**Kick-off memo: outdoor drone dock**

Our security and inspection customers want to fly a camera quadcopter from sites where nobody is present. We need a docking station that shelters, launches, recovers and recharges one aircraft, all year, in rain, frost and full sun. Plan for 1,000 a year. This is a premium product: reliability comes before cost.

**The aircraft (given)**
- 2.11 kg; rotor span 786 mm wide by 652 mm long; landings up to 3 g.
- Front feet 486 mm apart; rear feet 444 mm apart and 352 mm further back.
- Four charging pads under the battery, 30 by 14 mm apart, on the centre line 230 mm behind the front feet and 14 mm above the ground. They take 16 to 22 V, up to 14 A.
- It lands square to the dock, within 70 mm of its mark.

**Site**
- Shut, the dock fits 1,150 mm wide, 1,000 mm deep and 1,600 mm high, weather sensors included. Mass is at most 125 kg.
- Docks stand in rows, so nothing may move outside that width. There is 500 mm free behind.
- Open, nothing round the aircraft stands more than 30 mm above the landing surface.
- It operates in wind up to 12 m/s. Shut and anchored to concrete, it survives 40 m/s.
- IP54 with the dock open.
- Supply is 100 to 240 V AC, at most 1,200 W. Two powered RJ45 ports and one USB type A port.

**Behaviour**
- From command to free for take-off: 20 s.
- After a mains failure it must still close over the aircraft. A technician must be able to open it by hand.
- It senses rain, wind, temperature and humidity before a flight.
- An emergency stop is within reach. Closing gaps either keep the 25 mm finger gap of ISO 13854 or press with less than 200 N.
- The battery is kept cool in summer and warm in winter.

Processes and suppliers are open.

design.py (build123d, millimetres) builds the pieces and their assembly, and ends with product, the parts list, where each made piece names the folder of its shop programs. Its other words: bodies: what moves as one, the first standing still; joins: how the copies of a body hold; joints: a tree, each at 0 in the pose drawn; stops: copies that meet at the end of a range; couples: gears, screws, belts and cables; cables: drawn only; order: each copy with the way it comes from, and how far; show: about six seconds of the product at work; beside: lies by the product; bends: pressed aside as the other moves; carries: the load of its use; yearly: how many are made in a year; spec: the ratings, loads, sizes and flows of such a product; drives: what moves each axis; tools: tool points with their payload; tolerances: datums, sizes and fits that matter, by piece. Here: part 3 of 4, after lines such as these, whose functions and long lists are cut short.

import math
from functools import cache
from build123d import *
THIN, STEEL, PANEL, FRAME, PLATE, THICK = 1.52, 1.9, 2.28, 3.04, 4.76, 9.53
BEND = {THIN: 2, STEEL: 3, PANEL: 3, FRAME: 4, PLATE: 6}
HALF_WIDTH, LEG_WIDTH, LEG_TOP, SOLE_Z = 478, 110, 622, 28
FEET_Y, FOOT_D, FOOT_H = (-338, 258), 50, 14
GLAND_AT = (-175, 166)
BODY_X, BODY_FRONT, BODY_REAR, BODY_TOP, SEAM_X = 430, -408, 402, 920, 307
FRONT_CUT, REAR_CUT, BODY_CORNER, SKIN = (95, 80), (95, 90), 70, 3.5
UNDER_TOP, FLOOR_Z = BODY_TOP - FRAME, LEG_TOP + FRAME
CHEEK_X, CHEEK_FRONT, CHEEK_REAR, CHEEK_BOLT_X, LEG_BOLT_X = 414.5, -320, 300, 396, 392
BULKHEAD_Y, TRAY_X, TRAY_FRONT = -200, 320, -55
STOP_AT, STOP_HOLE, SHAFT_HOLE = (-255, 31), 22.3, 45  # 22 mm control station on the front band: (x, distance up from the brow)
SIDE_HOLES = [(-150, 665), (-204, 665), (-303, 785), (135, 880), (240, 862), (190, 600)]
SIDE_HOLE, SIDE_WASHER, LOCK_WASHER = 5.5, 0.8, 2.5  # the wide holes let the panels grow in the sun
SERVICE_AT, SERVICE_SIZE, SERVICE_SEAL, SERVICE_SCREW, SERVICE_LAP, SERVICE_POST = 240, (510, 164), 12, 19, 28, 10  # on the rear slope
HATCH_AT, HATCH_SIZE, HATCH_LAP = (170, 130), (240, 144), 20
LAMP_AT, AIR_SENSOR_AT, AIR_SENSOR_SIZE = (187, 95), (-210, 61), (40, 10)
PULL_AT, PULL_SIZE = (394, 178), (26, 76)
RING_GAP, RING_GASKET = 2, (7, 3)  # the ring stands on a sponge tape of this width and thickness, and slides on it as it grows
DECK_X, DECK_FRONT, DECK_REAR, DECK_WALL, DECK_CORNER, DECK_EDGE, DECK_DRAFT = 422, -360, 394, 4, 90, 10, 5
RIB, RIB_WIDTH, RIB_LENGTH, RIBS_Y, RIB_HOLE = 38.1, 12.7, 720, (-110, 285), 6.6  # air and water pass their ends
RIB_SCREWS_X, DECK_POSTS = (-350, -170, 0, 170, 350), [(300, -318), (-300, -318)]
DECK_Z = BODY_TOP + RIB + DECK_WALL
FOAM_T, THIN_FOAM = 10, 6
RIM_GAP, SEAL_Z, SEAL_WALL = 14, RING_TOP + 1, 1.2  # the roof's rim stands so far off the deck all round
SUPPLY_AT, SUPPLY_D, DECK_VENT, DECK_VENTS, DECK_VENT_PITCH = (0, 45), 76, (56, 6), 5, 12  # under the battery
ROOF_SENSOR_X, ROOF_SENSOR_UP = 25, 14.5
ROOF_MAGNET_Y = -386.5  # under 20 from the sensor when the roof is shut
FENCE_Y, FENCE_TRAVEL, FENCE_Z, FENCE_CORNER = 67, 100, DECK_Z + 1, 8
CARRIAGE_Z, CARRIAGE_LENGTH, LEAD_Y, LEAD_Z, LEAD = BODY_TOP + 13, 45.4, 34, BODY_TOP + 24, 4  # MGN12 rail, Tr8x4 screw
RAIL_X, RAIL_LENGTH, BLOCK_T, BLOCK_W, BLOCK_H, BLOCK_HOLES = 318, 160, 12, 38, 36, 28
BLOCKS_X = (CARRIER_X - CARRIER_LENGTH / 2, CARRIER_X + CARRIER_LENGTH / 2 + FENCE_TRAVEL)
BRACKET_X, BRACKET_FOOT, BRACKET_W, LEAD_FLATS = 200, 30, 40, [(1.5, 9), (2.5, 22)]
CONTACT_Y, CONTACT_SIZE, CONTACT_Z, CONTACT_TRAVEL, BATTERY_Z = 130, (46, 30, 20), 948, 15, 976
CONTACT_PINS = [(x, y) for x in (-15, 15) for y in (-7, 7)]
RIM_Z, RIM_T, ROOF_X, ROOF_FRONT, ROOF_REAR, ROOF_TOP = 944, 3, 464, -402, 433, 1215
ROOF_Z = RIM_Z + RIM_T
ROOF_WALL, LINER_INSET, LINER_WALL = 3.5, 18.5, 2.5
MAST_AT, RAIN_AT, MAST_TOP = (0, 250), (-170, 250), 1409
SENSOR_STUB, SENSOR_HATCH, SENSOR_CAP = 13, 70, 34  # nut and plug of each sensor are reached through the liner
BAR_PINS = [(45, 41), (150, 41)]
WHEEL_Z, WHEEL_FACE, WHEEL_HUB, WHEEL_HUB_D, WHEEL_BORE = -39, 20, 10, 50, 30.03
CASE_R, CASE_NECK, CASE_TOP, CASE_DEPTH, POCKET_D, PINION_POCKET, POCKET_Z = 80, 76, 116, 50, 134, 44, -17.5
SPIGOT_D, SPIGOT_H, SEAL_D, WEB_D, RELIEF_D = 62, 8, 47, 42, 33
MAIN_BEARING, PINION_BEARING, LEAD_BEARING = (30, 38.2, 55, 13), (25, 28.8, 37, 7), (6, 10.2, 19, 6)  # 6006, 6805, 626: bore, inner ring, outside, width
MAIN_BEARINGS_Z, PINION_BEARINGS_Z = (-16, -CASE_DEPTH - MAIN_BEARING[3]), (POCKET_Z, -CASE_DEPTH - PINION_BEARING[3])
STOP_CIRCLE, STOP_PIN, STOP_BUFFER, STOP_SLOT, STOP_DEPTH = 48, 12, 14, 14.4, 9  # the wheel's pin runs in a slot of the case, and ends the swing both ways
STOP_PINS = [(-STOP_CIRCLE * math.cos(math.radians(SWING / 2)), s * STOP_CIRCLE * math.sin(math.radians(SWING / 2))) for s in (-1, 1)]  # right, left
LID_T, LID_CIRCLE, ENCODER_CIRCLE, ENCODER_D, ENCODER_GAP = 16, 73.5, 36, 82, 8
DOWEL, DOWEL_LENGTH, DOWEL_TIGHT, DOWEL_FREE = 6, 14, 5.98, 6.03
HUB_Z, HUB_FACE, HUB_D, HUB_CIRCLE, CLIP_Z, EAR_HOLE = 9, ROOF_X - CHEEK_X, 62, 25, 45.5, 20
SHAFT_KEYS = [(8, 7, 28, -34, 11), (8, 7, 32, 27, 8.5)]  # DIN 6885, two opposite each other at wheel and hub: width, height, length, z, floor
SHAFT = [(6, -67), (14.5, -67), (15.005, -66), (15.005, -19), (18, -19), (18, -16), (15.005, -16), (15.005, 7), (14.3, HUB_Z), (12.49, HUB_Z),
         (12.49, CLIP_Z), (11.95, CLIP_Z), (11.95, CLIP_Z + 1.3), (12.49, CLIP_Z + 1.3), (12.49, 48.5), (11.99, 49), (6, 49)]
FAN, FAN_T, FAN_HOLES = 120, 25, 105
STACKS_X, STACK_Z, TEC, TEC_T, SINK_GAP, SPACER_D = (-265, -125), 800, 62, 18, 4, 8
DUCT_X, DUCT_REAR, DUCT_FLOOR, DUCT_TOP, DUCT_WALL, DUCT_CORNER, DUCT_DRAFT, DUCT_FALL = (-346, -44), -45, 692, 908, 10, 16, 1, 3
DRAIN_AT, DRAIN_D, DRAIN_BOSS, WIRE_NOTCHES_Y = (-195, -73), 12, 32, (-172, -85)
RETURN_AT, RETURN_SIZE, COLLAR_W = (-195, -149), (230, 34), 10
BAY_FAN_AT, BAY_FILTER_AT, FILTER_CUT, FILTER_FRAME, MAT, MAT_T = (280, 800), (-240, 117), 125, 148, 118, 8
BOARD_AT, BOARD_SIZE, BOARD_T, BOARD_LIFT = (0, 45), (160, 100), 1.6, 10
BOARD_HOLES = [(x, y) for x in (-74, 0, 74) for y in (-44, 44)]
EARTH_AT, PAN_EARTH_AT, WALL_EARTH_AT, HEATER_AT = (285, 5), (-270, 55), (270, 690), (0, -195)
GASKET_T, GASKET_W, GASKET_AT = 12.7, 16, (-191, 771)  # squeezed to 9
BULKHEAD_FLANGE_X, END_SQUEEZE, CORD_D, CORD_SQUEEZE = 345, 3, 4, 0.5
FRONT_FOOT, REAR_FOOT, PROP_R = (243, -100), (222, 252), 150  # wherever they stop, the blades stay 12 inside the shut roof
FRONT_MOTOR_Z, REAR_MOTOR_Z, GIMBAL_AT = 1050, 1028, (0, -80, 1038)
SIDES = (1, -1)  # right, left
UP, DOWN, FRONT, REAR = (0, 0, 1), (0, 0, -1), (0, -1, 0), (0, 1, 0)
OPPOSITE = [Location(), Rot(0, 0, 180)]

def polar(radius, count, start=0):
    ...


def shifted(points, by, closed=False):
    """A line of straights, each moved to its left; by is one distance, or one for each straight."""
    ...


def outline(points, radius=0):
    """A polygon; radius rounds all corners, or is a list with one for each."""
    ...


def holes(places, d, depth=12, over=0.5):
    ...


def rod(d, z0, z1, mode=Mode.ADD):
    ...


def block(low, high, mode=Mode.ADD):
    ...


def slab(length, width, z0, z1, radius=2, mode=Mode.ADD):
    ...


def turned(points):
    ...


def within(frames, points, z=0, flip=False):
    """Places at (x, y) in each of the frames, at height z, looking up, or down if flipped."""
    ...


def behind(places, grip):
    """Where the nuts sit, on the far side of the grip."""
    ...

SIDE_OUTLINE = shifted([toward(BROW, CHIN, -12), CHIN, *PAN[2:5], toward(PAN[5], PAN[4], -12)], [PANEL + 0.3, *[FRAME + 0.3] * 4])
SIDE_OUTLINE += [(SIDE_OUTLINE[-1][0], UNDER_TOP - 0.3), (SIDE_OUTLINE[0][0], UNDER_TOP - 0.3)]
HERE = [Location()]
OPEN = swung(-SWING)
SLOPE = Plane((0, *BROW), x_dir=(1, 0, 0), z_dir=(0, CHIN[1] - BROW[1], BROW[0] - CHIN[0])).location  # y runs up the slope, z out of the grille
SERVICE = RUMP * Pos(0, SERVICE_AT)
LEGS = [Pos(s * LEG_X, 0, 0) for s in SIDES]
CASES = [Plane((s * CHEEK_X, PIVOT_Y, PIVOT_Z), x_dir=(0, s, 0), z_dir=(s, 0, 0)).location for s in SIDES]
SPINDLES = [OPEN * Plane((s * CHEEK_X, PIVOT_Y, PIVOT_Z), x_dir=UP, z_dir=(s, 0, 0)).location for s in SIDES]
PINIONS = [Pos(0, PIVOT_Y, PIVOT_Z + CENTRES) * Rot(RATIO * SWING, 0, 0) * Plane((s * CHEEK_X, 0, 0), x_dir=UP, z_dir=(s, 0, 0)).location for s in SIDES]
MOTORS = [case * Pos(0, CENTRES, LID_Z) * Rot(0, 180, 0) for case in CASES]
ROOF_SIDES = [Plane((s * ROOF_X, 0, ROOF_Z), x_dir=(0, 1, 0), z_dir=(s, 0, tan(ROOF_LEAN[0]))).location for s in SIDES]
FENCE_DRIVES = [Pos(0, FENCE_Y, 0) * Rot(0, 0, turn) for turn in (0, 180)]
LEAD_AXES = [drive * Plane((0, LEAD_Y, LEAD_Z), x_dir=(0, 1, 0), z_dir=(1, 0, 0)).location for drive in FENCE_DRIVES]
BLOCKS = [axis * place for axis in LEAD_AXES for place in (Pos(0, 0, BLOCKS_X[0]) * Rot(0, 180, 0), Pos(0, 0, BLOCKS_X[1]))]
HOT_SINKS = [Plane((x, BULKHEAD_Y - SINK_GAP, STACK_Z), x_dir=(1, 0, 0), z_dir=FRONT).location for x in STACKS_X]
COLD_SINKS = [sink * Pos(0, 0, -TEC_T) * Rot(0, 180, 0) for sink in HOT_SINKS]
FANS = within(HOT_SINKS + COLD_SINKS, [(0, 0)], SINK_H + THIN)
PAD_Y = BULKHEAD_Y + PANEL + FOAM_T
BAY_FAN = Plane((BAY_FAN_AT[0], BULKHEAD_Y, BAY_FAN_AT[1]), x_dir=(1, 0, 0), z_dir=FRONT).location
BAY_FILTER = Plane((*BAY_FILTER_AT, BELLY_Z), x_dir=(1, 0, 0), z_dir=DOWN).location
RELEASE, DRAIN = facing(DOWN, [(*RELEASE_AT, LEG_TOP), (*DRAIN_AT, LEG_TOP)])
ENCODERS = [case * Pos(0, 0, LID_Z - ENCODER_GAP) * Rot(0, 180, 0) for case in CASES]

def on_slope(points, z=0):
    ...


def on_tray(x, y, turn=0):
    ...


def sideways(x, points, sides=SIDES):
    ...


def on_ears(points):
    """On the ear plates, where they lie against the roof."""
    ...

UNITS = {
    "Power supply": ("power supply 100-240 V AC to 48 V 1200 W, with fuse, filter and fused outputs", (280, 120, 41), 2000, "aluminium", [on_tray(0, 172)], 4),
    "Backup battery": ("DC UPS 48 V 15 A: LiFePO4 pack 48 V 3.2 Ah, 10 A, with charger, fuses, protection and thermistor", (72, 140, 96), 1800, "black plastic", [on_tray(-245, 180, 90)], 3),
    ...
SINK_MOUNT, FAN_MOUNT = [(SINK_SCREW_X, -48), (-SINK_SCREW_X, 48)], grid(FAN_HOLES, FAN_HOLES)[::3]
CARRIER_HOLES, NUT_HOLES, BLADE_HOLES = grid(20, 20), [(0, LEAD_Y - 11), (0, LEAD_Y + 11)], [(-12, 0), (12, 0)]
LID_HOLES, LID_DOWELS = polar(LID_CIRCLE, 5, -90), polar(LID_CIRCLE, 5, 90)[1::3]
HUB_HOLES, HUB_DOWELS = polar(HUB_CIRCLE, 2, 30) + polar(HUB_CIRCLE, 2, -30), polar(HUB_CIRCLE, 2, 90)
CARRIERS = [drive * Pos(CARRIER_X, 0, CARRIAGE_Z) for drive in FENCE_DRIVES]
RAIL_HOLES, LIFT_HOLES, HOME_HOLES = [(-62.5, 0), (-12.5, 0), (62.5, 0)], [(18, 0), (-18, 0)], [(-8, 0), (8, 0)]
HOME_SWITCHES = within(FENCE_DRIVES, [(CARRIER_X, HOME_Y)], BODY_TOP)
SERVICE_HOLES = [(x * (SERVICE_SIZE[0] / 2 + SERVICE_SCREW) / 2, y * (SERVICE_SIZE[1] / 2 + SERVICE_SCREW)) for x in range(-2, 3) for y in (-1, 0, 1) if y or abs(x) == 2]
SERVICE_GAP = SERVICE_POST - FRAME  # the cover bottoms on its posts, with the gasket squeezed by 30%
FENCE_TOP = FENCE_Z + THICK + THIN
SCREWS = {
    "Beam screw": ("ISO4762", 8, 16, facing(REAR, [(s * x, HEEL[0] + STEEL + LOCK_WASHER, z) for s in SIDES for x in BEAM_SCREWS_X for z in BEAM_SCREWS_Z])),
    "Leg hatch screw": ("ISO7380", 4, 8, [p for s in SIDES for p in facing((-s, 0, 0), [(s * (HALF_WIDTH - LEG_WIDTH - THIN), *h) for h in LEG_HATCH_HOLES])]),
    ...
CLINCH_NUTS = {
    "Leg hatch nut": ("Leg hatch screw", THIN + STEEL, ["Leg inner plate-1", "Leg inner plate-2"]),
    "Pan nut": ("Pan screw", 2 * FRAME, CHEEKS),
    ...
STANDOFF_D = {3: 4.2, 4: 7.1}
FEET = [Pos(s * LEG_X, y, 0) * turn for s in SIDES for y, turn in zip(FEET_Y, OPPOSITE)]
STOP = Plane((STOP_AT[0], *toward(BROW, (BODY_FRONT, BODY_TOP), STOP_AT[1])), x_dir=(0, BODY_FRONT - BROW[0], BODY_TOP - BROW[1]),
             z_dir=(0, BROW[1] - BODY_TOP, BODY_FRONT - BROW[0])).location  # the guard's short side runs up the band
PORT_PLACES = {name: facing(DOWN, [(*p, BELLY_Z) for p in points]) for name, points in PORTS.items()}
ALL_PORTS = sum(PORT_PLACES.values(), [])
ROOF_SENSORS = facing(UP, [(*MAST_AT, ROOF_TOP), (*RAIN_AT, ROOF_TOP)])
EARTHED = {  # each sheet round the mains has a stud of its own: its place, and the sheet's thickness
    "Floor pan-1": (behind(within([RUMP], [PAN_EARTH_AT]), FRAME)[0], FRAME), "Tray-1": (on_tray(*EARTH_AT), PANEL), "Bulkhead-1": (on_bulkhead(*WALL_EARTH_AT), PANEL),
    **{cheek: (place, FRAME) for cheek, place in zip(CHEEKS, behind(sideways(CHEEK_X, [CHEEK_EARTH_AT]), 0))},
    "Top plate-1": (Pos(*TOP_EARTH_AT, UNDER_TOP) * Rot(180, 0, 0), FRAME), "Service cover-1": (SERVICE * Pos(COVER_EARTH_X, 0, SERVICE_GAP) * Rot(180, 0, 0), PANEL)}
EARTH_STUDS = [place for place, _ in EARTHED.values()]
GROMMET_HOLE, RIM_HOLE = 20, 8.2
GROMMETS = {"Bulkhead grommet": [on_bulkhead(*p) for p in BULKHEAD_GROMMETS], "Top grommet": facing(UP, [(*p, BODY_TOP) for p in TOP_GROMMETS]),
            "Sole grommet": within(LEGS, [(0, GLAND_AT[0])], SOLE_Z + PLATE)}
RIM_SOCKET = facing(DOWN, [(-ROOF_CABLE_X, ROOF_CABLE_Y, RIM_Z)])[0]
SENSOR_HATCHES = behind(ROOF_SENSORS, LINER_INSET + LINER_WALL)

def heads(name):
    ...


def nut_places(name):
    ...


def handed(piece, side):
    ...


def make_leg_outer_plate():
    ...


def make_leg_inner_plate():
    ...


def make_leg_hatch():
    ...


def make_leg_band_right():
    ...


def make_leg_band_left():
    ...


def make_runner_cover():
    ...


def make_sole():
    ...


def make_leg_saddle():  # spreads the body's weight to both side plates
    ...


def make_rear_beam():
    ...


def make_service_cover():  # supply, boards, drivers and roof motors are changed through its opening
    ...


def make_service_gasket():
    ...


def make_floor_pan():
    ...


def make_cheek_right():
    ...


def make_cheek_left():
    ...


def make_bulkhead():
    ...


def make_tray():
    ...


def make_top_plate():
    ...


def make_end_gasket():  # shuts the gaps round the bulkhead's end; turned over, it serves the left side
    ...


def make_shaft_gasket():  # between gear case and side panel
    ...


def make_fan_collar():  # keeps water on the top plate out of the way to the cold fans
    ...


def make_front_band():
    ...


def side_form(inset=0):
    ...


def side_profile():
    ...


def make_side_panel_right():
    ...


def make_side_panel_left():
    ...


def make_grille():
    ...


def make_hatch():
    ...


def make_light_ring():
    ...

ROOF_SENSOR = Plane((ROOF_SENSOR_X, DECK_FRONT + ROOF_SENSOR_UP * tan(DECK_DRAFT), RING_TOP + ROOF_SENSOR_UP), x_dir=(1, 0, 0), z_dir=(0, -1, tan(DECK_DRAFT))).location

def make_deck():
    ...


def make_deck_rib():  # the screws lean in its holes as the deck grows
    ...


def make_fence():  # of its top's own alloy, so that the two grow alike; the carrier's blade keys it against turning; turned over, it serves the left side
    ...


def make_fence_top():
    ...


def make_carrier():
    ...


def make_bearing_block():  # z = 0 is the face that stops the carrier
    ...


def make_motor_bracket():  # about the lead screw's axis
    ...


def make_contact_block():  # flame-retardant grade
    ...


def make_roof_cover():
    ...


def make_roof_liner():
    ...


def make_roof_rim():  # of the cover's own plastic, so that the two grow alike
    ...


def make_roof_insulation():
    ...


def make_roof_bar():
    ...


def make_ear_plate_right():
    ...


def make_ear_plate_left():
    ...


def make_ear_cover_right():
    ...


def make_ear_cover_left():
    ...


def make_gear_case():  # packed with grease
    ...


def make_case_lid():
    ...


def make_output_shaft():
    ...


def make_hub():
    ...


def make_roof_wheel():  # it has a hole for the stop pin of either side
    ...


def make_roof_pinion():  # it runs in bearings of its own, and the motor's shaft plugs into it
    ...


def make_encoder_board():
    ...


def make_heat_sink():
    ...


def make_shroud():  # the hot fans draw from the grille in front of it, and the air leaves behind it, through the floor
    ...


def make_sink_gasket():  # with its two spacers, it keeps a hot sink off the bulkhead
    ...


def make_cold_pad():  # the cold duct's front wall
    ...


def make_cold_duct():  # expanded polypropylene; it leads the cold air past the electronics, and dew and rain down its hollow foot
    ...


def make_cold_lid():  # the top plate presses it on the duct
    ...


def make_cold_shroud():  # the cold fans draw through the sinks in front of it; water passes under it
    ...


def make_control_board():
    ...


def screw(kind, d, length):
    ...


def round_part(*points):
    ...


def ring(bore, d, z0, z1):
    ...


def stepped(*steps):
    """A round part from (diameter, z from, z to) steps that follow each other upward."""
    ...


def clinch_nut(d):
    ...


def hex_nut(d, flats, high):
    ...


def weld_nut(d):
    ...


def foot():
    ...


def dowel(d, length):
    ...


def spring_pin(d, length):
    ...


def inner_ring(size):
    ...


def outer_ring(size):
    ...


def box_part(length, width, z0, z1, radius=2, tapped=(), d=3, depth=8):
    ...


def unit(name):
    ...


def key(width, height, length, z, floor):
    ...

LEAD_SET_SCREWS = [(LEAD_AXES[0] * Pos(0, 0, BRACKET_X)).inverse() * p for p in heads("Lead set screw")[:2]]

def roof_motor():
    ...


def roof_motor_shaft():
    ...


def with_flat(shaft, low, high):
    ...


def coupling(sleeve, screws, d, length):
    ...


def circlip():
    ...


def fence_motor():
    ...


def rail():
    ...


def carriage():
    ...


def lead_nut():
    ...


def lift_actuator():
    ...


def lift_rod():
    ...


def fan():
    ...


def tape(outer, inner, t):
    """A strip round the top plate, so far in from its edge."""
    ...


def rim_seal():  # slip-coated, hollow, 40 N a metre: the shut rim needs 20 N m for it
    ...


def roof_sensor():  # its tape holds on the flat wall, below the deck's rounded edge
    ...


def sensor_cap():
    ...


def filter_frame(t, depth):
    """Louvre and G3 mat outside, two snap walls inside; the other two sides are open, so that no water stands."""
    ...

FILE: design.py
def filter_fan():
    half, depth = FILTER_CUT / 2, 35
    with BuildPart() as part:
        add(filter_frame(PANEL, depth))
        for y in (-half, half - 2):
            block((-half, y, -depth), (half, y + 2, 0))
        block((-half, -half, -depth), (half, half, 2 - depth))
        rod(FAN - 6, -depth, 2 - depth, Mode.SUBTRACT)
        add(Pos(0, 0, -depth - FAN_T) * fan())
    return part.part


def release_handle():
    with BuildPart() as part:
        turned([(0, -30), (7, -30), (7, -18), (10, -18), (10, 0), (14, 0), (14, 4), (5, 4), (5, 16), (0, 16)])
        slab(64, 14, 16, 26, 5)
    return part.part


def grommet(t, hole=GROMMET_HOLE):
    r = hole / 2
    return round_part((r - 1.5, -t - 1.5), (r + 1.5, -t - 1.5), (r + 1.5, -t), (r, -t), (r, 0), (r + 1.5, 0), (r + 1.5, 1.5), (r - 1.5, 1.5))


GROMMET_WAYS = polar(4.5, 4)


def sealing_grommet(t):  # a lead is laid in through the slit, with its plug on; a way that is not used has a stopper
    with BuildPart() as part:
        add(grommet(t))
        rod(GROMMET_HOLE - 2, 0, 1.5)
        holes(within(HERE, GROMMET_WAYS, 1.5), 3)
        with PolarLocations(GROMMET_HOLE / 2, len(GROMMET_WAYS)):
            Box(11, 0.1, 20, mode=Mode.SUBTRACT)
    return part.part


@cache
def panel_seal():
    """Butyl tape as it lies, pressed flat, round a side panel's edge behind the bulkhead."""
    with BuildPart() as tape:
        add(side_form())
        add(side_form(SKIN), mode=Mode.SUBTRACT)
        extrude(Plane.YZ.offset(SEAM_X - 0.65) * outline(shifted(SIDE_OUTLINE, -0.4, True), [0, 0, 9.6, 4, 4, 0, 0, 0]), amount=BODY_X, mode=Mode.INTERSECT)
        extrude(Plane.YZ.offset(SEAM_X) * side_profile(), amount=BODY_X, mode=Mode.SUBTRACT)
        split(bisect_by=Plane.XZ.offset(-BULKHEAD_Y), keep=Keep.BOTTOM)
    return tape.part


def in_wedge(t, y, z, out, up):
    """Where a cord lies between a sheet at height z and the outside of a bend whose web has its face at y."""
    bend, r = BEND[t] + t, CORD_D / 2 - CORD_SQUEEZE
    return Pos(0, y + out * (2 * math.sqrt(bend * r) - bend), z + up * r) * Rot(0, 90, 0)


def port(name):
    with BuildPart() as part:
        turned([(0, -18), (10, -18), (10, 0), (14, 0), (14, 3), (12, 3), (12, 14), (0, 14)])
        if name == "Mains inlet":
            rod(18, 6, 14, Mode.SUBTRACT)
        else:  # the mouth of an RJ45 or a USB type A socket
            slab(*{"Network port": (11.9, 8.4), "USB port": (12.5, 5.1)}[name], 4, 14, 0.3, Mode.SUBTRACT)
    return part.part


def stop_guard():
    with BuildPart() as guard:
        slab(50, 74, 0, 28, 14)
        block((-30, -23, 8), (30, 23, 28), Mode.SUBTRACT)
        rod(52, 8, 28, Mode.SUBTRACT)
        rod(STOP_HOLE, 0, 8, Mode.SUBTRACT)
    return guard.part


def stop_button():
    return round_part((0, -48), (10, -48), (10, -14), (11, -14), (11, 8), (14.5, 8), (14.5, 16), (9, 16), (9, 21), (19.5, 21), (19.5, 28), (16, 32), (8, 34), (0, 34.5))


def panel_insert(size, radius, depth, pocket=False):
    with BuildPart() as part:
        slab(*size, -depth, 0, radius)
        slab(size[0] + 5, size[1] + 5, 0, 1.5, radius + 2.5)
        across = size[0] < size[1]
        for s in SIDES:  # a barb along each long side
            side = s * min(size) / 2
            barb = outline([(side - s, -PANEL), (side + 0.5 * s, -PANEL), (side, -PANEL - 3), (side - s, -PANEL - 3)])
            extrude((Plane.XZ if across else Plane.YZ) * barb, amount=max(size) / 4, both=True)
        if pocket:
            slab(size[0] - 4, size[1] - 4, 2 - depth, 1.5, radius - 1, Mode.SUBTRACT)
    return part.part


def weather_mast():
    top = MAST_TOP - ROOF_TOP
    shields = [p for z in range(80, 128, 12) for p in ((14, z), (34, z), (30, z + 6), (14, z + 7))]
    return round_part((0, -SENSOR_STUB), (8, -SENSOR_STUB), (8, 0), (30, 0), (28, 10), (14, 14), *shields, (14, 130), (36, 134), (36, 160), (10, 164), (10, 178), (36, 182), (34, top - 4), (0, top))


def network_adapter():
    with BuildPart() as part:
        extrude(outline([(-260, 0), (75, 0), (105, 40), (124, 184), (-260, 184)], 6), amount=38)
        chamfer(part.edges().group_by(Axis.Z)[-1], 3)
    return part.part


# The aircraft is the payload
def limb(a, b, root, tip):
    way = Vector(b) - Vector(a)
    with BuildSketch(Plane(a, x_dir=way.cross(Vector(UP)), z_dir=way)) as first:
        Ellipse(*root)
    with BuildSketch(Plane(b, x_dir=way.cross(Vector(UP)), z_dir=way)) as last:
        Ellipse(*tip)
    loft([first.sketch, last.sketch], ruled=True)


def fuselage(rows):
    """Rows of y, width, z from, z to."""
    sections = []
    for y, width, z0, z1 in rows:
        with BuildSketch(Plane.XZ.offset(-y)) as section:
            with Locations((0, (z0 + z1) / 2)):
                RectangleRounded(width, z1 - z0, min(12, (z1 - z0) / 3))
        sections.append(section.sketch)
    loft(sections, ruled=True)


AIRFRAME = [(-38, 96, 1008, 1070), (30, 112, 1004, 1070), (150, 92, 1004, 1057), (245, 80, 1006, 1048), (275, 56, 1018, 1043)]
ROTORS = [(s * x, y, z) for (x, y), z in ((FRONT_FOOT, FRONT_MOTOR_Z), (REAR_FOOT, REAR_MOTOR_Z)) for s in SIDES]


def airframe():
    with BuildPart() as frame:
        fuselage(AIRFRAME)
        block((-36, 20, 1004), (36, 235, 1012))
        for s in SIDES:
            limb((s * 35, 5, 1026), (s * FRONT_FOOT[0], FRONT_FOOT[1], FRONT_MOTOR_Z - 16), (16, 13), (10, 9))
            limb((s * 25, 215, 1033), (s * REAR_FOOT[0], REAR_FOOT[1], REAR_MOTOR_Z - 12), (14, 11), (9, 7))
            block((s * 52 - 7, -100, 1030), (s * 52 + 7, -10, 1066))  # the fork that carries the gimbal
        for x, y, z in ROTORS:
            add(Pos(x, y) * round_part((0, DECK_Z), (5.5, DECK_Z), (6, DECK_Z + 14), (10, z - 34), (17, z - 26), (17, z), (0, z)))
    return frame.part


def aircraft_lid():
    with BuildPart() as lid:
        with BuildSketch(Plane.XY.offset(AIRFRAME[0][3])):
            RectangleRounded(76, 64, 14)
        extrude(amount=9, taper=35)
    return lid.part


LENSES, LENS_D = [(-13, 11), (13, 11), (0, -12)], 22


def gimbal():
    with BuildPart() as part:
        with Locations((0, 4, 0)):
            Box(74, 74, 74)
        fillet(part.edges(), 17)
        with Locations(Rot(0, 90, 0)):
            Cylinder(16, 90)
        holes(within([GIMBAL_FACE], LENSES), LENS_D, 6)
    return part.part


GIMBAL_FACE = Plane((0, -33, 0), x_dir=(1, 0, 0), z_dir=FRONT).location


def propeller():
    with BuildPart() as part:
        rod(30, 0, 6)
        for k in range(3):
            blade = outline([(8, -5), (50, -13), (110, -9), (PROP_R, -2), (PROP_R, 3), (60, 11), (8, 5)], [0, 40, 40, 1, 1, 40, 0])
            extrude(Rot(0, 0, 120 * k) * Pos(0, 0, 2.5) * Rot(9, 0, 0) * blade, amount=1.6)
    return part.part


# ---------------------------------------------------------------- the pieces, and where their copies go (right side first)
GREY, DARK = "#b6bac2 paint", "#55545a paint"
GREY_PLASTIC, ALU_SHEET, ALU_BAR, MILD_STEEL = "#b6bac2 plastic", "aluminium 5052-H32", "aluminium 6061-T6", "mild steel S235"
SHAFT_STEEL = "stainless steel 420"
GEAR_STEEL = "case-hardening steel 16MnCr5"
FLIPS = [Location(), Rot(0, 180, 0)]
MADE = {  # material, finish, places
    "Leg outer plate": (MILD_STEEL, GREY, [Pos(s * (HALF_WIDTH - STEEL / 2), 0, 0) for s in SIDES]),
    "Leg inner plate": (MILD_STEEL, GREY, [Pos(s * (HALF_WIDTH - LEG_WIDTH + STEEL / 2), 0, 0) for s in SIDES]),
    "Leg band right": (MILD_STEEL, GREY, LEGS[:1]),
    "Leg band left": (MILD_STEEL, GREY, LEGS[1:]),
    "Runner cover": (MILD_STEEL, GREY, LEGS),
    "Sole": (MILD_STEEL, GREY, LEGS),
    "Leg saddle": (MILD_STEEL, GREY, LEGS),
    "Leg hatch": (MILD_STEEL, GREY, [Pos(s * (HALF_WIDTH - LEG_WIDTH - THIN / 2), 0, 0) for s in SIDES]),
    "Rear beam": (MILD_STEEL, GREY, HERE),
    "Floor pan": (ALU_SHEET, GREY, HERE),
    "Cheek right": (ALU_SHEET, "aluminium", HERE),
    "Cheek left": (ALU_SHEET, "aluminium", HERE),
    "Bulkhead": (ALU_SHEET, "black paint", HERE),
    "Tray": (ALU_SHEET, "aluminium", HERE),
    "Top plate": (ALU_SHEET, GREY, HERE),
    "Service cover": (ALU_SHEET, GREY, [SERVICE * Pos(0, 0, SERVICE_GAP)]),
    "Service gasket": ("foam", "black rubber", [SERVICE * Pos(0, 0, SERVICE_GAP - FOAM_T)]),
    "End gasket": ("foam", "black rubber", [Pos(0, BULKHEAD_Y + PANEL + FOAM_T / 2) * Rot(90, 0, 0) * flip for flip in FLIPS]),
    "Shaft gasket": ("foam", "black rubber", within(CASES, [(0, 0)], SPIGOT_H)),
    "Fan collar": ("foam", "black rubber", [Pos(*RETURN_AT, BODY_TOP)]),
    "Front band": (ALU_SHEET, GREY, HERE),
    "Side panel right": ("ASA", GREY_PLASTIC, HERE),
    "Side panel left": ("ASA", GREY_PLASTIC, HERE),
    "Grille": (ALU_SHEET, DARK, [SLOPE]),
    "Hatch": (ALU_SHEET, DARK, on_slope([HATCH_AT])),
    "Light ring": ("PC", "#8fd8ff plastic", HERE),
    "Deck": ("ASA", "#a4a7ae plastic", HERE),
    "Deck rib": (ALU_BAR, "aluminium", [Pos(0, y, BODY_TOP + RIB / 2) for y in RIBS_Y]),
    "Fence": (ALU_SHEET, "black anodised", [Pos(0, 0, FENCE_Z + THICK / 2) * flip for flip in FLIPS]),
    "Fence top": (ALU_SHEET, GREY, [Pos(0, 0, FENCE_TOP - THIN / 2) * flip for flip in FLIPS]),
    "Carrier": ("aluminium 6063-T6", "aluminium", CARRIERS),
    "Bearing block": (ALU_BAR, "aluminium", BLOCKS),
    "Motor bracket": (ALU_SHEET, "aluminium", within(LEAD_AXES, [(0, 0)], BRACKET_X)),
    "Contact block": ("PBT-GF30", "black plastic", [Pos(0, CONTACT_Y, CONTACT_Z)]),
    "Roof cover": ("ASA", GREY_PLASTIC, [OPEN]),
    "Roof liner": ("ABS", "#14181f plastic", [OPEN]),
    "Roof rim": ("ASA", GREY_PLASTIC, [OPEN]),
    "Roof insulation": ("foam", "dark grey rubber", [OPEN * Pos(0, 0, ROOF_TOP - ROOF_WALL - FOAM_T)]),
    "Roof bar": (ALU_SHEET, "aluminium", [OPEN * side * Pos(0, 0, -ROOF_WALL - THICK / 2) * Rot(90 - 90 * s, 0, 0) for s, side in zip(SIDES, ROOF_SIDES)]),
    "Ear plate right": (ALU_SHEET, "aluminium", [OPEN]),
    "Ear plate left": (ALU_SHEET, "aluminium", [OPEN]),
    "Ear cover right": ("ASA", GREY_PLASTIC, [OPEN]),

    "Ear cover left": ("ASA", GREY_PLASTIC, [OPEN]),
    "Gear case": (ALU_BAR, "aluminium", CASES),
    "Case lid": (ALU_BAR, "aluminium", CASES),
    "Output shaft": (SHAFT_STEEL, "stainless steel", SPINDLES),
    "Hub": (SHAFT_STEEL, "stainless steel", SPINDLES),
    "Roof wheel": (GEAR_STEEL, "steel", SPINDLES),
    "Roof pinion": (GEAR_STEEL, "steel", PINIONS),
    "Encoder board": ("FR4", "green", ENCODERS),
    "Heat sink": ("aluminium 6063-T6", "aluminium", HOT_SINKS + COLD_SINKS),
    "Shroud": (ALU_SHEET, "black paint", HERE),
    "Sink gasket": ("foam", "black rubber", within(HOT_SINKS, [(0, 0)], -SINK_GAP)),
    "Cold pad": ("foam", "black rubber", [Plane.XZ.offset(-PAD_Y).location]),
    "Cold duct": ("foam", "dark grey rubber", HERE),
    "Cold lid": ("foam", "black rubber", [Pos(0, 0, DUCT_TOP)]),
    "Cold shroud": (ALU_SHEET, "aluminium", HERE),
    "Control board": ("FR4", "green", [on_tray(*BOARD_AT) * Pos(0, 0, BOARD_LIFT - PANEL)]),
}
PITCH = {3: 0.5, 4: 0.7, 5: 0.8, 6: 1, 8: 1.25, 12: 1.75}


def thread(d, places, depth, male=False, pitch=None):
    return [{"male": male, "d": d, "pitch": pitch or PITCH[d], "from": list(p.position), "to": list((p * Pos(0, 0, -depth)).position)} for p in places]


def bought(name, places, finish=None, material=None, grams=None, **more):
    return {"bought": name, **{k: v for k, v in dict(finish=finish, material=material, grams=grams).items() if v}, **more}, places


def lock_nut(d, pitch, high, places):
    return bought(f"lock nut M{d}x{pitch}", places, "nickel", "brass", threads=thread(d, [Pos(0, 0, high)], high, pitch=pitch))


def along(frames, *heights):
    return [frame * Pos(0, 0, z) for frame in frames for z in heights]


ROOF_MOTOR = "brushless gear motor 48 V 100 W 3000 rpm, planetary 160:1, 44 N m, keyed shaft, Hall sensors, power-off brake with hand release"
FENCE_MOTOR = "DC gear motor 24 V 8 W, 10:1, 600 rpm, 0.12 N m, IP65, with encoder"
SHAFT_BEARING, WEDGE_WASHER = "deep groove ball bearing 6006 2RS, 30x55x13", "wedge-lock washer pair DIN 25201 M8"
LEAD_SCREW, GUIDE = "lead screw Tr8x4, stainless, with machined ends and polymer nut block", "profile rail MGN12 x 160, stainless, tapped from below, with carriage"
LIFT, AIRCRAFT = "guided linear actuator 24 V, 15 mm, 60 N, IP65, with limit switches", "camera quadcopter 2.11 kg"
FILTER_FAN, EXIT_FILTER = (f"{what}, IP55, snap-in {FILTER_CUT}, hinged louvre over a G3 mat" for what in ("filter fan 24 V 6 W, 60 m3/h", "exit filter"))
KEYS = [spindle * turn for spindle in SPINDLES for turn in OPPOSITE]
STOP_PLACES = [spindle * Pos(*at, POCKET_Z + STOP_DEPTH - 1) for spindle, at in zip(SPINDLES, STOP_PINS)]
BOUGHT = {
    "Leg nut": bought("weld nut DIN 929 M8", behind(heads("Leg screw"), LOCK_WASHER + 3 * FRAME + PLATE), "steel", "steel", threads=thread(8, [Pos(0, 0, 6.5)], 6.5)),
    "Beam nut": bought("weld nut DIN 929 M8", behind(heads("Beam screw"), LOCK_WASHER + STEEL + FRAME), "steel", "steel", threads=thread(8, [Pos(0, 0, 6.5)], 6.5)),
    "Leg washer": bought(WEDGE_WASHER, along(heads("Leg screw"), -LOCK_WASHER), "stainless steel", "stainless steel"),  # it bites through the coat, and earths the leg
    "Beam washer": bought(WEDGE_WASHER, along(heads("Beam screw"), -LOCK_WASHER), "stainless steel", "stainless steel"),
    "Foot nut": bought("weld nut DIN 929 M12", along(FEET, SOLE_Z + PLATE), "steel", "steel", threads=thread(12, [Pos(0, 0, 10)], 10)),
    "Foot lock nut": bought("ISO4035 M12", along(FEET, SOLE_Z - 6)),
    "Foot": bought("bolt-down levelling foot M12 x 50, swivel base 50 with a lug for an M12 anchor", FEET, "black plastic", "stainless steel", 240, threads=thread(12, [Pos(0, 0, 64)], 64 - FOOT_H, True)),
    "Leg gland": bought("GLAND M16", sideways(HALF_WIDTH, [GLAND_AT]), "black plastic"),
    "Gland nut": lock_nut(16, 1.5, 5, behind(sideways(HALF_WIDTH, [GLAND_AT]), STEEL)),
    "Side standoff": bought("STANDOFF M4x12", sideways(CHEEK_X, SIDE_HOLES)),
    "Side washer": bought("ISO7089 M4", sideways(BODY_X, SIDE_HOLES), "stainless steel"),
    "Side gasket": bought("self-adhesive EPDM sponge strip 16 x 12.7", [Plane((s * (CHEEK_X + FRAME / 2), *GASKET_AT), x_dir=UP, z_dir=(s, 0, 0)).location for s in SIDES], "black rubber", "foam", 9),
    **{f"Panel seal {hand}": bought("butyl sealing tape, 3.5 wide", HERE, "black rubber", "rubber butyl", 4) for hand in ("right", "left")},
    "Bulkhead seal": bought("butyl sealing cord 4", [in_wedge(PANEL, BULKHEAD_Y, z, -1, up) for z, up in ((FLOOR_Z, 1), (UNDER_TOP, -1))], "black rubber", "rubber butyl", 12),
    "Rear seal": bought("butyl sealing cord 4", [in_wedge(FRAME, BODY_REAR, UNDER_TOP, 1, -1)], "black rubber", "rubber butyl", 10),
    "Service post": bought(f"STANDOFF M4x{SERVICE_POST}", within([SERVICE], SERVICE_HOLES, -FRAME)),
    "Board standoff": bought("STANDOFF M3x10", within([on_tray(*BOARD_AT)], BOARD_HOLES, -PANEL)),
    "Earth stud": bought("STUD M5x12", [stud * Pos(0, 0, -t) for stud, t in EARTHED.values()]),
    "Earth washer": bought("toothed lock washer DIN 6798 M5", EARTH_STUDS, "stainless steel", "stainless steel"),
    "Earth nut": bought("ISO4032 M5", along(EARTH_STUDS, 1)),
    "Main bearing outer": bought(SHAFT_BEARING, along(CASES, *MAIN_BEARINGS_Z), "steel", "bearing steel", 75),
    "Main bearing inner": bought(SHAFT_BEARING, along(SPINDLES, *MAIN_BEARINGS_Z), "steel", "bearing steel", 45),
    "Pinion bearing outer": bought("BEARING 6805", along(PINIONS, *PINION_BEARINGS_Z)),
    "Pinion bearing inner": bought("BEARING 6805", along(PINIONS, *PINION_BEARINGS_Z)),
    "Lid dowel": bought(f"ISO2338 {DOWEL}x{DOWEL_LENGTH}", within(CASES, LID_DOWELS, 8 - CASE_DEPTH, True), "steel"),
    "Hub dowel": bought(f"ISO2338 {DOWEL}x{DOWEL_LENGTH}", within(SPINDLES, HUB_DOWELS, HUB_FACE + 4.5 - DOWEL_LENGTH), "stainless steel", "stainless steel"),
    "Roof pin": bought(f"spring pin ISO 8752 {DOWEL}x18, stainless", on_ears(BAR_PINS), "stainless steel", "stainless steel"),
    "Stop pin": bought(f"spring pin ISO 8752 {STOP_PIN}x28", STOP_PLACES, "steel", "spring steel"),
    "Stop buffer": bought(f"polyurethane sleeve {STOP_BUFFER}x9 for a {STOP_PIN} pin, 95 Shore A", STOP_PLACES, "black rubber", "TPU", 1),  # gives half a degree at most
    "Lead bearing outer": bought("BEARING 626", BLOCKS),  # stainless, sealed
    "Lead bearing inner": bought("BEARING 626", BLOCKS),
    "Shaft seal": bought("radial shaft seal 30x47x7 NBR", CASES, "black rubber", "rubber NBR", 12),
    "Wheel key": bought("parallel key DIN 6885 A 8x7x28", KEYS, "steel", "steel"),
    "Hub key": bought("parallel key DIN 6885 A 8x7x32", KEYS, "steel", "steel"),
    "Wheel shim": bought("shim ring 30x37x1", SPINDLES, "steel", "steel"),  # nominal; chosen at assembly to leave the output shaft 0.1 to 0.2 of end room
    "Hub circlip": bought("circlip DIN 471 25x1.2", SPINDLES, "steel", "spring steel", flexible=True),
    "Shaft plug": bought("rubber plug for a 12 bore", SPINDLES[:1], "black rubber", "rubber EPDM"),
    "Shaft grommet": bought("slit rubber plug for a 12 bore, with a way for a cable of 4", SPINDLES[1:], "black rubber", "rubber EPDM"),
    "Encoder magnet": bought("ring magnet 22x12x4, magnetised across", SPINDLES, "nickel", "steel", 8),
    "Encoder spacer": bought("spacer 6x3.2x8", within(ENCODERS, polar(ENCODER_CIRCLE, 3, 90)), "brass", "brass"),
    "Roof motor": bought(ROOF_MOTOR, MOTORS, "black paint", "steel", 2400),
    "Roof motor shaft": bought(ROOF_MOTOR, PINIONS, "steel", "steel"),
    "Release handle": bought("brake release T-handle M20, lockable, with two Bowden cables", [RELEASE], "#b5242c plastic", "PA6", 140, threads=thread(20, HERE, 18, True, 1.5)),
    "Release nut": lock_nut(20, 1.5, 6, behind([RELEASE], FRAME)),
    "Rail": bought(GUIDE, within(FENCE_DRIVES, [(RAIL_X, 0)], BODY_TOP), "stainless steel", "stainless steel", 104, threads=thread(4, within(HERE, RAIL_HOLES, 0, True), 8)),
    "Carriage": bought(GUIDE, CARRIERS, "stainless steel", "stainless steel", 54, threads=thread(3, within(HERE, CARRIER_HOLES), 3.5)),
    "Lead screw": bought(LEAD_SCREW, LEAD_AXES, "stainless steel", "stainless steel", 60),
    "Lead nut": bought(LEAD_SCREW, within(CARRIERS, [(0, LEAD_Y)], LEAD_Z - CARRIAGE_Z), "black plastic", "acetal", 9),
    "Lead coupling": bought("beam coupling 16x24, bores 4 and 6", along(LEAD_AXES, BRACKET_X), "aluminium", "aluminium", 10, threads=thread(3, LEAD_SET_SCREWS, 4.5)),
    "Fence motor": bought(FENCE_MOTOR, along(LEAD_AXES, BRACKET_X - PANEL), "steel", "steel", 100, threads=thread(3, within(HERE, [(s * 8.5, 0) for s in SIDES]), 6)),
    "Fence motor shaft": bought(FENCE_MOTOR, along(LEAD_AXES, BRACKET_X - PANEL), "steel", "steel"),
    "Home switch": bought("inductive proximity switch 24 V, block, range 5, IP67", HOME_SWITCHES, "black plastic", "PBT", 8, threads=thread(3, within(HERE, HOME_HOLES, 0, True), 9)),
    "Lift actuator": bought(LIFT, [Pos(0, CONTACT_Y, UNDER_TOP)], "black plastic", "aluminium", 210, threads=thread(4, within(HERE, LIFT_HOLES), 9)),
    "Lift rod": bought(LIFT, [Pos(0, CONTACT_Y, UNDER_TOP)], "stainless steel", "stainless steel", 60, threads=thread(4, [Pos(0, 0, CONTACT_Z - UNDER_TOP)], 10)),
    "Rod seal": bought("rod wiper 12x24x9, NBR", [Pos(0, CONTACT_Y, BODY_TOP)], "black rubber", "rubber NBR", 4),
    "Contact pin": bought("spring contact pin 10 A 1.5 N, stroke 4, gold plated, barbed barrel 4", within([Pos(0, CONTACT_Y, 0)], CONTACT_PINS, CONTACT_Z), "gold", "brass", 2),  # pressed in by half its stroke
    "Cooling module": bought("thermoelectric module 62 x 62, 24 V 130 W, on its spacer block", along(HOT_SINKS, -TEC_T), "white plastic", "aluminium", 150),
    "Fan": bought("fan 120 x 25, 48 V 6 W, IP68", FANS, "black plastic", "PBT", 190),
    "Sink spacer": bought(f"nylon spacer {SPACER_D}x4.3x{SINK_GAP}", within(HOT_SINKS, SINK_MOUNT, -SINK_GAP), "white plastic", "PA6"),
    "Air sleeve": bought(f"EPDM foam tube {SUPPLY_D} x 10, 40 long", [Pos(*SUPPLY_AT, BODY_TOP)], "black rubber", "foam", 8),
    "Bay fan": bought(FILTER_FAN, [BAY_FAN], "black plastic", "ABS", 380),
    "Bay fan mat": bought(FILTER_FAN, [BAY_FAN], "dark grey rubber", "foam", 3),
    "Bay filter": bought(EXIT_FILTER, [BAY_FILTER], "black plastic", "ABS", 160),
    "Bay filter mat": bought(EXIT_FILTER, [BAY_FILTER], "dark grey rubber", "foam", 3),
    "Rim seal": bought("hollow EPDM sealing profile 18 x 10, self-adhesive, vulcanised to a loop", [Pos(0, 0, SEAL_Z)], "#34364e rubber", "rubber EPDM", 170),
    "Ring gasket": bought("self-adhesive EPDM sponge tape 7 x 3", [Pos(0, 0, BODY_TOP)], "black rubber", "foam", 9),
    "Deck post": bought(f"aluminium spacer {RIB_WIDTH}x{RIB_HOLE}x{RIB}", [Pos(*p, BODY_TOP) for p in DECK_POSTS], "aluminium", "aluminium"),
    "Deck heater": bought("self-adhesive PTC foil heater 48 V 60 W, with thermostat and thermal fuse", [Pos(*HEATER_AT, DECK_Z - DECK_WALL)], "aluminium", "silicone", 110),
    "Antenna": bought("patch antenna 2.4 and 5.7 GHz, self-adhesive", [Pos(s * 190, -70, BODY_TOP) for s in SIDES], "white plastic", "ABS", 45),
    "Light tape": bought("LED tape 24 V 20 W, blue, IP67, self-adhesive", [Pos(0, 0, BODY_TOP)], "white plastic", "silicone", 60),
    "Roof sensor": bought("Hall sensor bar 24 V, roof shut, self-adhesive", [ROOF_SENSOR], "black plastic", "PBT", 10),
    "Roof magnet": bought("block magnet 40x10x5, NdFeB", [OPEN * Pos(ROOF_SENSOR_X, ROOF_MAGNET_Y, ROOF_Z)], "nickel", "steel", 15),
    "Air sensor": bought("temperature and humidity probe 5 V, snap-in", on_slope([AIR_SENSOR_AT]), "black plastic", "PBT", 12),
    "Pull": bought("recessed pull 26 x 76, snap-in", on_slope([(s * PULL_AT[0], PULL_AT[1]) for s in SIDES]), "black plastic", "PA6", 12),
    "Status lamp": bought("panel lamp 12 mm, 24 V, red", on_slope([LAMP_AT], THIN), "#b0202a plastic", "PC", 8, threads=thread(12, HERE, 14, True, 1)),
    "Lamp nut": lock_nut(12, 1, 4, behind(on_slope([LAMP_AT]), 0)),
    "Stop guard": bought("guard for a 22 mm stop button", [STOP], "#f0cf2a plastic", "PA6", 30),
    "Stop button": bought("emergency stop button 22 mm, two NC contacts, 24 V 6 A, twist to reset, IP67", [STOP], "#b5242c plastic", "PA6", 60, threads=thread(22, [Pos(0, 0, 8)], 22, True, 1)),
    "Stop nut": lock_nut(22, 1, 5, behind([STOP], PANEL)),
    "Mains inlet": bought("sealed mains inlet 250 V 16 A, M20", PORT_PLACES["Mains inlet"], "black plastic", "PA6", 30, threads=thread(20, HERE, 18, True, 1.5)),
    "Network port": bought("sealed RJ45 socket, PoE 48 V 30 W, M20", PORT_PLACES["Network port"], "black plastic", "PA6", 20, threads=thread(20, HERE, 18, True, 1.5)),
    "USB port": bought("sealed USB 3.0 type A socket 5 V 5 W, M20", PORT_PLACES["USB port"], "black plastic", "PA6", 20, threads=thread(20, HERE, 18, True, 1.5)),
    "Drain plug": bought(f"duckbill drain valve for a {DRAIN_D} hole", [DRAIN], "black rubber", "rubber EPDM", 4),
    "Port nut": lock_nut(20, 1.5, 6, behind(ALL_PORTS, FRAME)),
    **{name: bought(f"slit sealing grommet for a {GROMMET_HOLE} hole, four ways of 3 to 5", GROMMETS[name], "black rubber", "rubber EPDM") for name in ("Bulkhead grommet", "Top grommet")},
    "Sole grommet": bought(f"rubber grommet for a {GROMMET_HOLE} hole", GROMMETS["Sole grommet"], "black rubber", "rubber EPDM"),
    "Rim socket": bought("M8 panel socket, four poles, keyed, 24 V 3 A, IP67", [OPEN * RIM_SOCKET], "nickel", "brass", 8, threads=thread(8, HERE, 9, True, 0.5)),
    "Socket nut": lock_nut(8, 0.5, 2.5, behind([OPEN * RIM_SOCKET], RIM_T)),
    "Sensor cap": bought(f"deep blanking grommet for a {SENSOR_HATCH} hole", [OPEN * p for p in SENSOR_HATCHES], "black rubber", "rubber EPDM", 22),
    "Weather mast": bought("wind, temperature and humidity sensor 24 V, RS-485, M8 plug", [OPEN * ROOF_SENSORS[0]], "white plastic", "ASA", 420, threads=thread(16, HERE, SENSOR_STUB, True, 1.5)),
    "Rain sensor": bought("optical rain sensor 24 V, RS-485, M8 plug", [OPEN * ROOF_SENSORS[1]], "clear", "PC", 110, threads=thread(16, HERE, SENSOR_STUB, True, 1.5)),
    "Sensor nut": lock_nut(16, 1.5, 5, behind([OPEN * p for p in ROOF_SENSORS], ROOF_WALL)),
    "Network adapter": bought("the site's network adapter 230 V 100 W", HERE, "#c6c4d2 plastic", "ABS", 1100),  # no part of the dock: it lies on the ground
    **{name: bought(what, places, finish, "aluminium" if "plastic" not in finish else "ABS", grams) for name, (what, _, grams, finish, places, _) in UNITS.items()},
    "Aircraft frame": bought(AIRCRAFT, HERE, "#2a2c31 plastic", "PC", 950, prop=True),
    "Aircraft lid": bought(AIRCRAFT, HERE, "#c3c7ce plastic", "PC", 20, prop=True),
    "Aircraft battery": bought(AIRCRAFT, [Pos(0, CONTACT_Y, BATTERY_Z)], "#1c1d21 plastic", "PC", 640, prop=True),
    "Aircraft gimbal": bought(AIRCRAFT, [Pos(GIMBAL_AT)], "#d5d9e0 paint", "aluminium", 230, prop=True),
    "Aircraft lens": bought(AIRCRAFT, within([Pos(GIMBAL_AT) * GIMBAL_FACE], LENSES, -6), "black plastic", "glass", 10, prop=True),
    "Aircraft motor": bought(AIRCRAFT, [Pos(p) for p in ROTORS], "#3b3d44 paint", "aluminium", 50, prop=True),
    "Aircraft propeller": bought(AIRCRAFT, [Pos(x, y, z + 12) * Rot(0, 0, turn) for (x, y, z), turn in zip(ROTORS, (-25, -35, 30, 30))], "#7d828c plastic", "PA6", 10, prop=True),
    **{name: bought(f"{kind} M{d}x{length}", places, "stainless steel") for name, (kind, d, length, places) in SCREWS.items()},
    **{name: bought(f"CLINCH M{SCREWS[row[0]][1]}", nut_places(name)) for name, row in CLINCH_NUTS.items()},
}


def places(name):
    return (MADE.get(name) or BOUGHT[name])[-1]


def placed(name, shape):
    return [place * shape for place in places(name)]


def screws(name):
    return placed(name, screw(*SCREWS[name][:3]))


def nuts(name):
    return placed(name, clinch_nut(SCREWS[CLINCH_NUTS[name][0]][1]))


if __name__ == "__main__":
    assembly = Compound(children=[
        *placed("Leg outer plate", make_leg_outer_plate()),  # Leg outer plate
        *placed("Leg inner plate", make_leg_inner_plate()),  # Leg inner plate
        *placed("Leg band right", make_leg_band_right()),  # Leg band right
        *placed("Leg band left", make_leg_band_left()),  # Leg band left
        *placed("Runner cover", make_runner_cover()),  # Runner cover
        *placed("Sole", make_sole()),  # Sole
        *placed("Leg saddle", make_leg_saddle()),  # Leg saddle
        *placed("Leg hatch", make_leg_hatch()),  # Leg hatch
        *placed("Rear beam", make_rear_beam()),  # Rear beam
        *placed("Floor pan", make_floor_pan()),  # Floor pan
        *placed("Cheek right", make_cheek_right()),  # Cheek right
        *placed("Cheek left", make_cheek_left()),  # Cheek left
        *placed("Bulkhead", make_bulkhead()),  # Bulkhead
        *placed("Tray", make_tray()),  # Tray
        *placed("Top plate", make_top_plate()),  # Top plate
        *placed("Service cover", make_service_cover()),  # Service cover
        *placed("Service gasket", make_service_gasket()),  # Service gasket
        *placed("End gasket", make_end_gasket()),  # End gasket
        *placed("Shaft gasket", make_shaft_gasket()),  # Shaft gasket
        *placed("Fan collar", make_fan_collar()),  # Fan collar
        *placed("Front band", make_front_band()),  # Front band
        *placed("Side panel right", make_side_panel_right()),  # Side panel right
        *placed("Side panel left", make_side_panel_left()),  # Side panel left
        *placed("Grille", make_grille()),  # Grille
        *placed("Hatch", make_hatch()),  # Hatch
        *placed("Light ring", make_light_ring()),  # Light ring
        *placed("Deck", make_deck()),  # Deck
        *placed("Deck rib", make_deck_rib()),  # Deck rib
        *placed("Fence", make_fence()),  # Fence
        *placed("Fence top", make_fence_top()),  # Fence top
        *placed("Carrier", make_carrier()),  # Carrier
        *placed("Bearing block", make_bearing_block()),  # Bearing block
        *placed("Motor bracket", make_motor_bracket()),  # Motor bracket
        *placed("Contact block", make_contact_block()),  # Contact block
        *placed("Roof cover", make_roof_cover()),  # Roof cover
        *placed("Roof liner", make_roof_liner()),  # Roof liner
        *placed("Roof rim", make_roof_rim()),  # Roof rim
        *placed("Roof insulation", make_roof_insulation()),  # Roof insulation
        *placed("Roof bar", make_roof_bar()),  # Roof bar
        *placed("Ear plate right", make_ear_plate_right()),  # Ear plate right
        *placed("Ear plate left", make_ear_plate_left()),  # Ear plate left
        *placed("Ear cover right", make_ear_cover_right()),  # Ear cover right
        *placed("Ear cover left", make_ear_cover_left()),  # Ear cover left
        *placed("Gear case", make_gear_case()),  # Gear case
        *placed("Case lid", make_case_lid()),  # Case lid
        *placed("Output shaft", make_output_shaft()),  # Output shaft
        *placed("Hub", make_hub()),  # Hub
        *placed("Roof wheel", make_roof_wheel()),  # Roof wheel
        *placed("Roof pinion", make_roof_pinion()),  # Roof pinion
        *placed("Encoder board", make_encoder_board()),  # Encoder board
        *placed("Heat sink", make_heat_sink()),  # Heat sink
        *placed("Shroud", make_shroud()),  # Shroud
        *placed("Sink gasket", make_sink_gasket()),  # Sink gasket
        *placed("Cold pad", make_cold_pad()),  # Cold pad
        *placed("Cold duct", make_cold_duct()),  # Cold duct
        *placed("Cold lid", make_cold_lid()),  # Cold lid
        *placed("Cold shroud", make_cold_shroud()),  # Cold shroud
        *placed("Control board", make_control_board()),  # Control board
        *placed("Leg nut", weld_nut(8)),  # Leg nut
        *placed("Beam nut", weld_nut(8)),  # Beam nut
        *placed("Leg washer", ring(8.7, 13.5, 0, LOCK_WASHER)),  # Leg washer
        *placed("Beam washer", ring(8.7, 13.5, 0, LOCK_WASHER)),  # Beam washer
        *placed("Foot nut", weld_nut(12)),  # Foot nut
        *placed("Foot lock nut", hex_nut(12, 18, 6)),  # Foot lock nut
        *placed("Foot", foot()),  # Foot
        *placed("Leg gland", round_part((4.5, -8), (8, -8), (8, 0), (10.5, 0), (10.5, 3.5), (7.6, 3.5), (7.6, 5.5), (10.6, 5.5), (10.6, 19), (7.6, 25), (4.5, 25))),  # Leg gland
        *placed("Gland nut", hex_nut(16, 20, 5)),  # Gland nut
        *placed("Side standoff", ring(4, STANDOFF_D[4], 0, 12)),  # Side standoff
        *placed("Side washer", ring(4.3, 9, 0, SIDE_WASHER)),  # Side washer
        *placed("Side gasket", box_part(UNDER_TOP - FLOOR_Z - 0.2, GASKET_W, 0, GASKET_T, 1)),  # Side gasket
        *placed("Panel seal right", panel_seal()),  # Panel seal right
        *placed("Panel seal left", handed(panel_seal(), -1)),  # Panel seal left
        *placed("Bulkhead seal", stepped((CORD_D, -BULKHEAD_FLANGE_X - 8, BULKHEAD_FLANGE_X + 8))),  # Bulkhead seal
        *placed("Rear seal", stepped((CORD_D, -SEAM_X, SEAM_X))),  # Rear seal
        *placed("Service post", ring(4, STANDOFF_D[4], 0, SERVICE_POST)),  # Service post
        *placed("Board standoff", ring(3, STANDOFF_D[3], 0, BOARD_LIFT)),  # Board standoff
        *placed("Earth stud", stepped((5, 0, 12))),  # Earth stud
        *placed("Earth washer", ring(5.3, 10, 0, 1)),  # Earth washer
        *placed("Earth nut", hex_nut(5, 8, 4.7)),  # Earth nut
        *placed("Main bearing outer", outer_ring(MAIN_BEARING)),  # Main bearing outer
        *placed("Main bearing inner", inner_ring(MAIN_BEARING)),  # Main bearing inner
        *placed("Pinion bearing outer", outer_ring(PINION_BEARING)),  # Pinion bearing outer
        *placed("Pinion bearing inner", inner_ring(PINION_BEARING)),  # Pinion bearing inner
        *placed("Lid dowel", dowel(DOWEL, DOWEL_LENGTH)),  # Lid dowel
        *placed("Hub dowel", dowel(DOWEL, DOWEL_LENGTH)),  # Hub dowel
        *placed("Roof pin", spring_pin(DOWEL, 18)),  # Roof pin
        *placed("Stop pin", spring_pin(STOP_PIN, 28)),  # Stop pin
        *placed("Stop buffer", ring(STOP_PIN - 0.4, STOP_BUFFER, -9, 0)),  # Stop buffer
        *placed("Lead bearing outer", outer_ring(LEAD_BEARING)),  # Lead bearing outer
        *placed("Lead bearing inner", inner_ring(LEAD_BEARING)),  # Lead bearing inner
        *placed("Shaft seal", ring(30.01, SEAL_D, 1, SPIGOT_H)),  # Shaft seal
        *placed("Wheel key", key(*SHAFT_KEYS[0])),  # Wheel key
        *placed("Hub key", key(*SHAFT_KEYS[1])),  # Hub key
        *placed("Wheel shim", ring(30.1, 37, WHEEL_Z - WHEEL_HUB - 1, WHEEL_Z - WHEEL_HUB)),  # Wheel shim
        *placed("Hub circlip", circlip()),  # Hub circlip
        *placed("Shaft plug", stepped((12.4, 28, 38))),  # Shaft plug
        *placed("Shaft grommet", ring(4, 12.4, 28, 38)),  # Shaft grommet
        *placed("Encoder magnet", ring(12, 22, SHAFT[0][1] - 4, SHAFT[0][1])),  # Encoder magnet
        *placed("Encoder spacer", ring(3.2, 6, -ENCODER_GAP, 0)),  # Encoder spacer
        *placed("Roof motor", roof_motor()),  # Roof motor
        *placed("Roof motor shaft", roof_motor_shaft()),  # Roof motor shaft
        *placed("Release handle", release_handle()),  # Release handle
        *placed("Release nut", hex_nut(20, 24, 6)),  # Release nut
        *placed("Rail", rail()),  # Rail
        *placed("Carriage", carriage()),  # Carriage
        *placed("Lead screw", with_flat(stepped((6, BRACKET_X + 17, BLOCKS_X[0]), (8, *BLOCKS_X), (6, BLOCKS_X[1], BLOCKS_X[1] + 8)), (-4, LEAD_FLATS[1][0], 0), (4, 4, BRACKET_X + 28))),  # Lead screw
        *placed("Lead nut", lead_nut()),  # Lead nut
        *placed("Lead coupling", coupling(round_part((2.01, 4), (8, 4), (8, 28), (3.01, 28), (3.01, 16), (2.01, 16)), LEAD_SET_SCREWS, 3, 5)),  # Lead coupling
        *placed("Fence motor", fence_motor()),  # Fence motor
        *placed("Fence motor shaft", with_flat(stepped((4, -10, 16)), (-3, LEAD_FLATS[0][0], 4), (3, 3, 16))),  # Fence motor shaft
        *placed("Home switch", box_part(26, 14, 0, 14, tapped=HOME_HOLES, depth=9)),  # Home switch
        *placed("Lift actuator", lift_actuator()),  # Lift actuator
        *placed("Lift rod", lift_rod()),  # Lift rod
        *placed("Rod seal", round_part((6, 9), (8, 9), (12, 3), (12, 0), (7, 0), (7, 5), (6, 6))),  # Rod seal
        *placed("Contact pin", stepped((2, -4, 0), (4.08, 0, CONTACT_SIZE[2]), (6, CONTACT_SIZE[2], CONTACT_SIZE[2] + 1), (2.5, CONTACT_SIZE[2] + 1, BATTERY_Z - CONTACT_Z))),  # Contact pin
        *placed("Cooling module", box_part(TEC, TEC, 0, TEC_T, 1)),  # Cooling module
        *placed("Fan", fan()),  # Fan
        *placed("Sink spacer", ring(4.3, SPACER_D, 0, SINK_GAP)),  # Sink spacer
        *placed("Air sleeve", ring(SUPPLY_D, SUPPLY_D + 20, 0, 40)),  # Air sleeve
        *placed("Bay fan", filter_fan()),  # Bay fan
        *placed("Bay fan mat", box_part(MAT, MAT, 0, MAT_T)),  # Bay fan mat
        *placed("Bay filter", filter_frame(FRAME, 16)),  # Bay filter
        *placed("Bay filter mat", box_part(MAT, MAT, 0, MAT_T)),  # Bay filter mat
        *placed("Rim seal", rim_seal()),  # Rim seal
        *placed("Ring gasket", tape(0.2, 0.2 + RING_GASKET[0], RING_GASKET[1])),  # Ring gasket
        *placed("Deck post", ring(RIB_HOLE, RIB_WIDTH, 0, RIB)),  # Deck post
        *placed("Deck heater", box_part(560, 130, -1.2, 0, 10)),  # Deck heater
        *placed("Antenna", box_part(80, 50, 0, 12, 6)),  # Antenna
        *placed("Light tape", tape(8, 13, 2)),  # Light tape
        *placed("Roof sensor", roof_sensor()),  # Roof sensor
        *placed("Roof magnet", box_part(40, 10, 0, 5, 0.5)),  # Roof magnet
        *placed("Air sensor", panel_insert(AIR_SENSOR_SIZE, 3, 18)),  # Air sensor
        *placed("Pull", panel_insert(PULL_SIZE, 4, 16, True)),  # Pull
        *placed("Status lamp", round_part((0, -14), (6, -14), (6, 0), (9, 0), (9, 6), (6, 10), (0, 11))),  # Status lamp
        *placed("Lamp nut", hex_nut(12, 16, 4)),  # Lamp nut
        *placed("Stop guard", stop_guard()),  # Stop guard
        *placed("Stop button", stop_button()),  # Stop button
        *placed("Stop nut", hex_nut(22, 27, 5)),  # Stop nut
        *placed("Mains inlet", port("Mains inlet")),  # Mains inlet
        *placed("Network port", port("Network port")),  # Network port
        *placed("USB port", port("USB port")),  # USB port
        *placed("Drain plug", round_part((4, -15), (DRAIN_D / 2 + 0.3, -15), (DRAIN_D / 2 + 0.3, 0), (11, 0), (11, 2), (6, 2), (3, 18), (2, 18), (4, 2))),  # Drain plug
        *placed("Port nut", hex_nut(20, 24, 6)),  # Port nut
        *placed("Bulkhead grommet", sealing_grommet(PANEL)),  # Bulkhead grommet

        *placed("Top grommet", sealing_grommet(FRAME)),  # Top grommet
        *placed("Sole grommet", grommet(PLATE)),  # Sole grommet
        *placed("Rim socket", stepped((8, -9, 0), (11, 0, 3), (8, 3, 10))),  # Rim socket
        *placed("Socket nut", hex_nut(8, 10, 2.5)),  # Socket nut
        *placed("Sensor cap", sensor_cap()),  # Sensor cap
        *placed("Weather mast", weather_mast()),  # Weather mast
        *placed("Rain sensor", round_part((0, -SENSOR_STUB), (8, -SENSOR_STUB), (8, 0), (32, 0), (32, 14), (26, 28), (14, 37), (0, 40))),  # Rain sensor
        *placed("Sensor nut", hex_nut(16, 20, 5)),  # Sensor nut
        *placed("Network adapter", network_adapter()),  # Network adapter
        *placed("Power supply", unit("Power supply")),  # Power supply
        *placed("Backup battery", unit("Backup battery")),  # Backup battery
        *placed("Computer", unit("Computer")),  # Computer
        *placed("Charger", unit("Charger")),  # Charger
        *placed("Contactor", unit("Contactor")),  # Contactor
        *placed("Converter", unit("Converter")),  # Converter
        *placed("Roof driver", unit("Roof driver")),  # Roof driver
        *placed("Climate driver", unit("Climate driver")),  # Climate driver
        *placed("Breaker", unit("Breaker")),  # Breaker
        *placed("Aircraft frame", airframe()),  # Aircraft frame
        *placed("Aircraft lid", aircraft_lid()),  # Aircraft lid
        *placed("Aircraft battery", box_part(72, 200, 0, AIRFRAME[1][2] - BATTERY_Z, 10)),  # Aircraft battery
        *placed("Aircraft gimbal", gimbal()),  # Aircraft gimbal
        *placed("Aircraft lens", stepped((LENS_D, 0, 4))),  # Aircraft lens
        *placed("Aircraft motor", stepped((32, 0, 12))),  # Aircraft motor
        *placed("Aircraft propeller", propeller()),  # Aircraft propeller
        *screws("Beam screw"),  # Beam screw
        *screws("Leg hatch screw"),  # Leg hatch screw
        *screws("Leg screw"),  # Leg screw
        *screws("Pan screw"),  # Pan screw
        *screws("Bulkhead screw"),  # Bulkhead screw
        *screws("Tray screw"),  # Tray screw
        *screws("Cheek top screw"),  # Cheek top screw
        *screws("Bulkhead top screw"),  # Bulkhead top screw
        *screws("Rear top screw"),  # Rear top screw
        *screws("Band screw"),  # Band screw
        *screws("Side screw"),  # Side screw
        *screws("Service screw"),  # Service screw
        *screws("Grille top screw"),  # Grille top screw
        *screws("Grille foot screw"),  # Grille foot screw
        *screws("Hatch screw"),  # Hatch screw
        *screws("Deck screw"),  # Deck screw
        *screws("Case screw"),  # Case screw
        *screws("Lid screw"),  # Lid screw
        *screws("Motor screw"),  # Motor screw
        *screws("Encoder screw"),  # Encoder screw
        *screws("Hub screw"),  # Hub screw
        *screws("Roof screw"),  # Roof screw
        *screws("Ear screw"),  # Ear screw
        *screws("Rail screw"),  # Rail screw
        *screws("Block screw"),  # Block screw
        *screws("Bracket screw"),  # Bracket screw
        *screws("Gearmotor screw"),  # Gearmotor screw
        *screws("Lead set screw"),  # Lead set screw
        *screws("Home screw"),  # Home screw
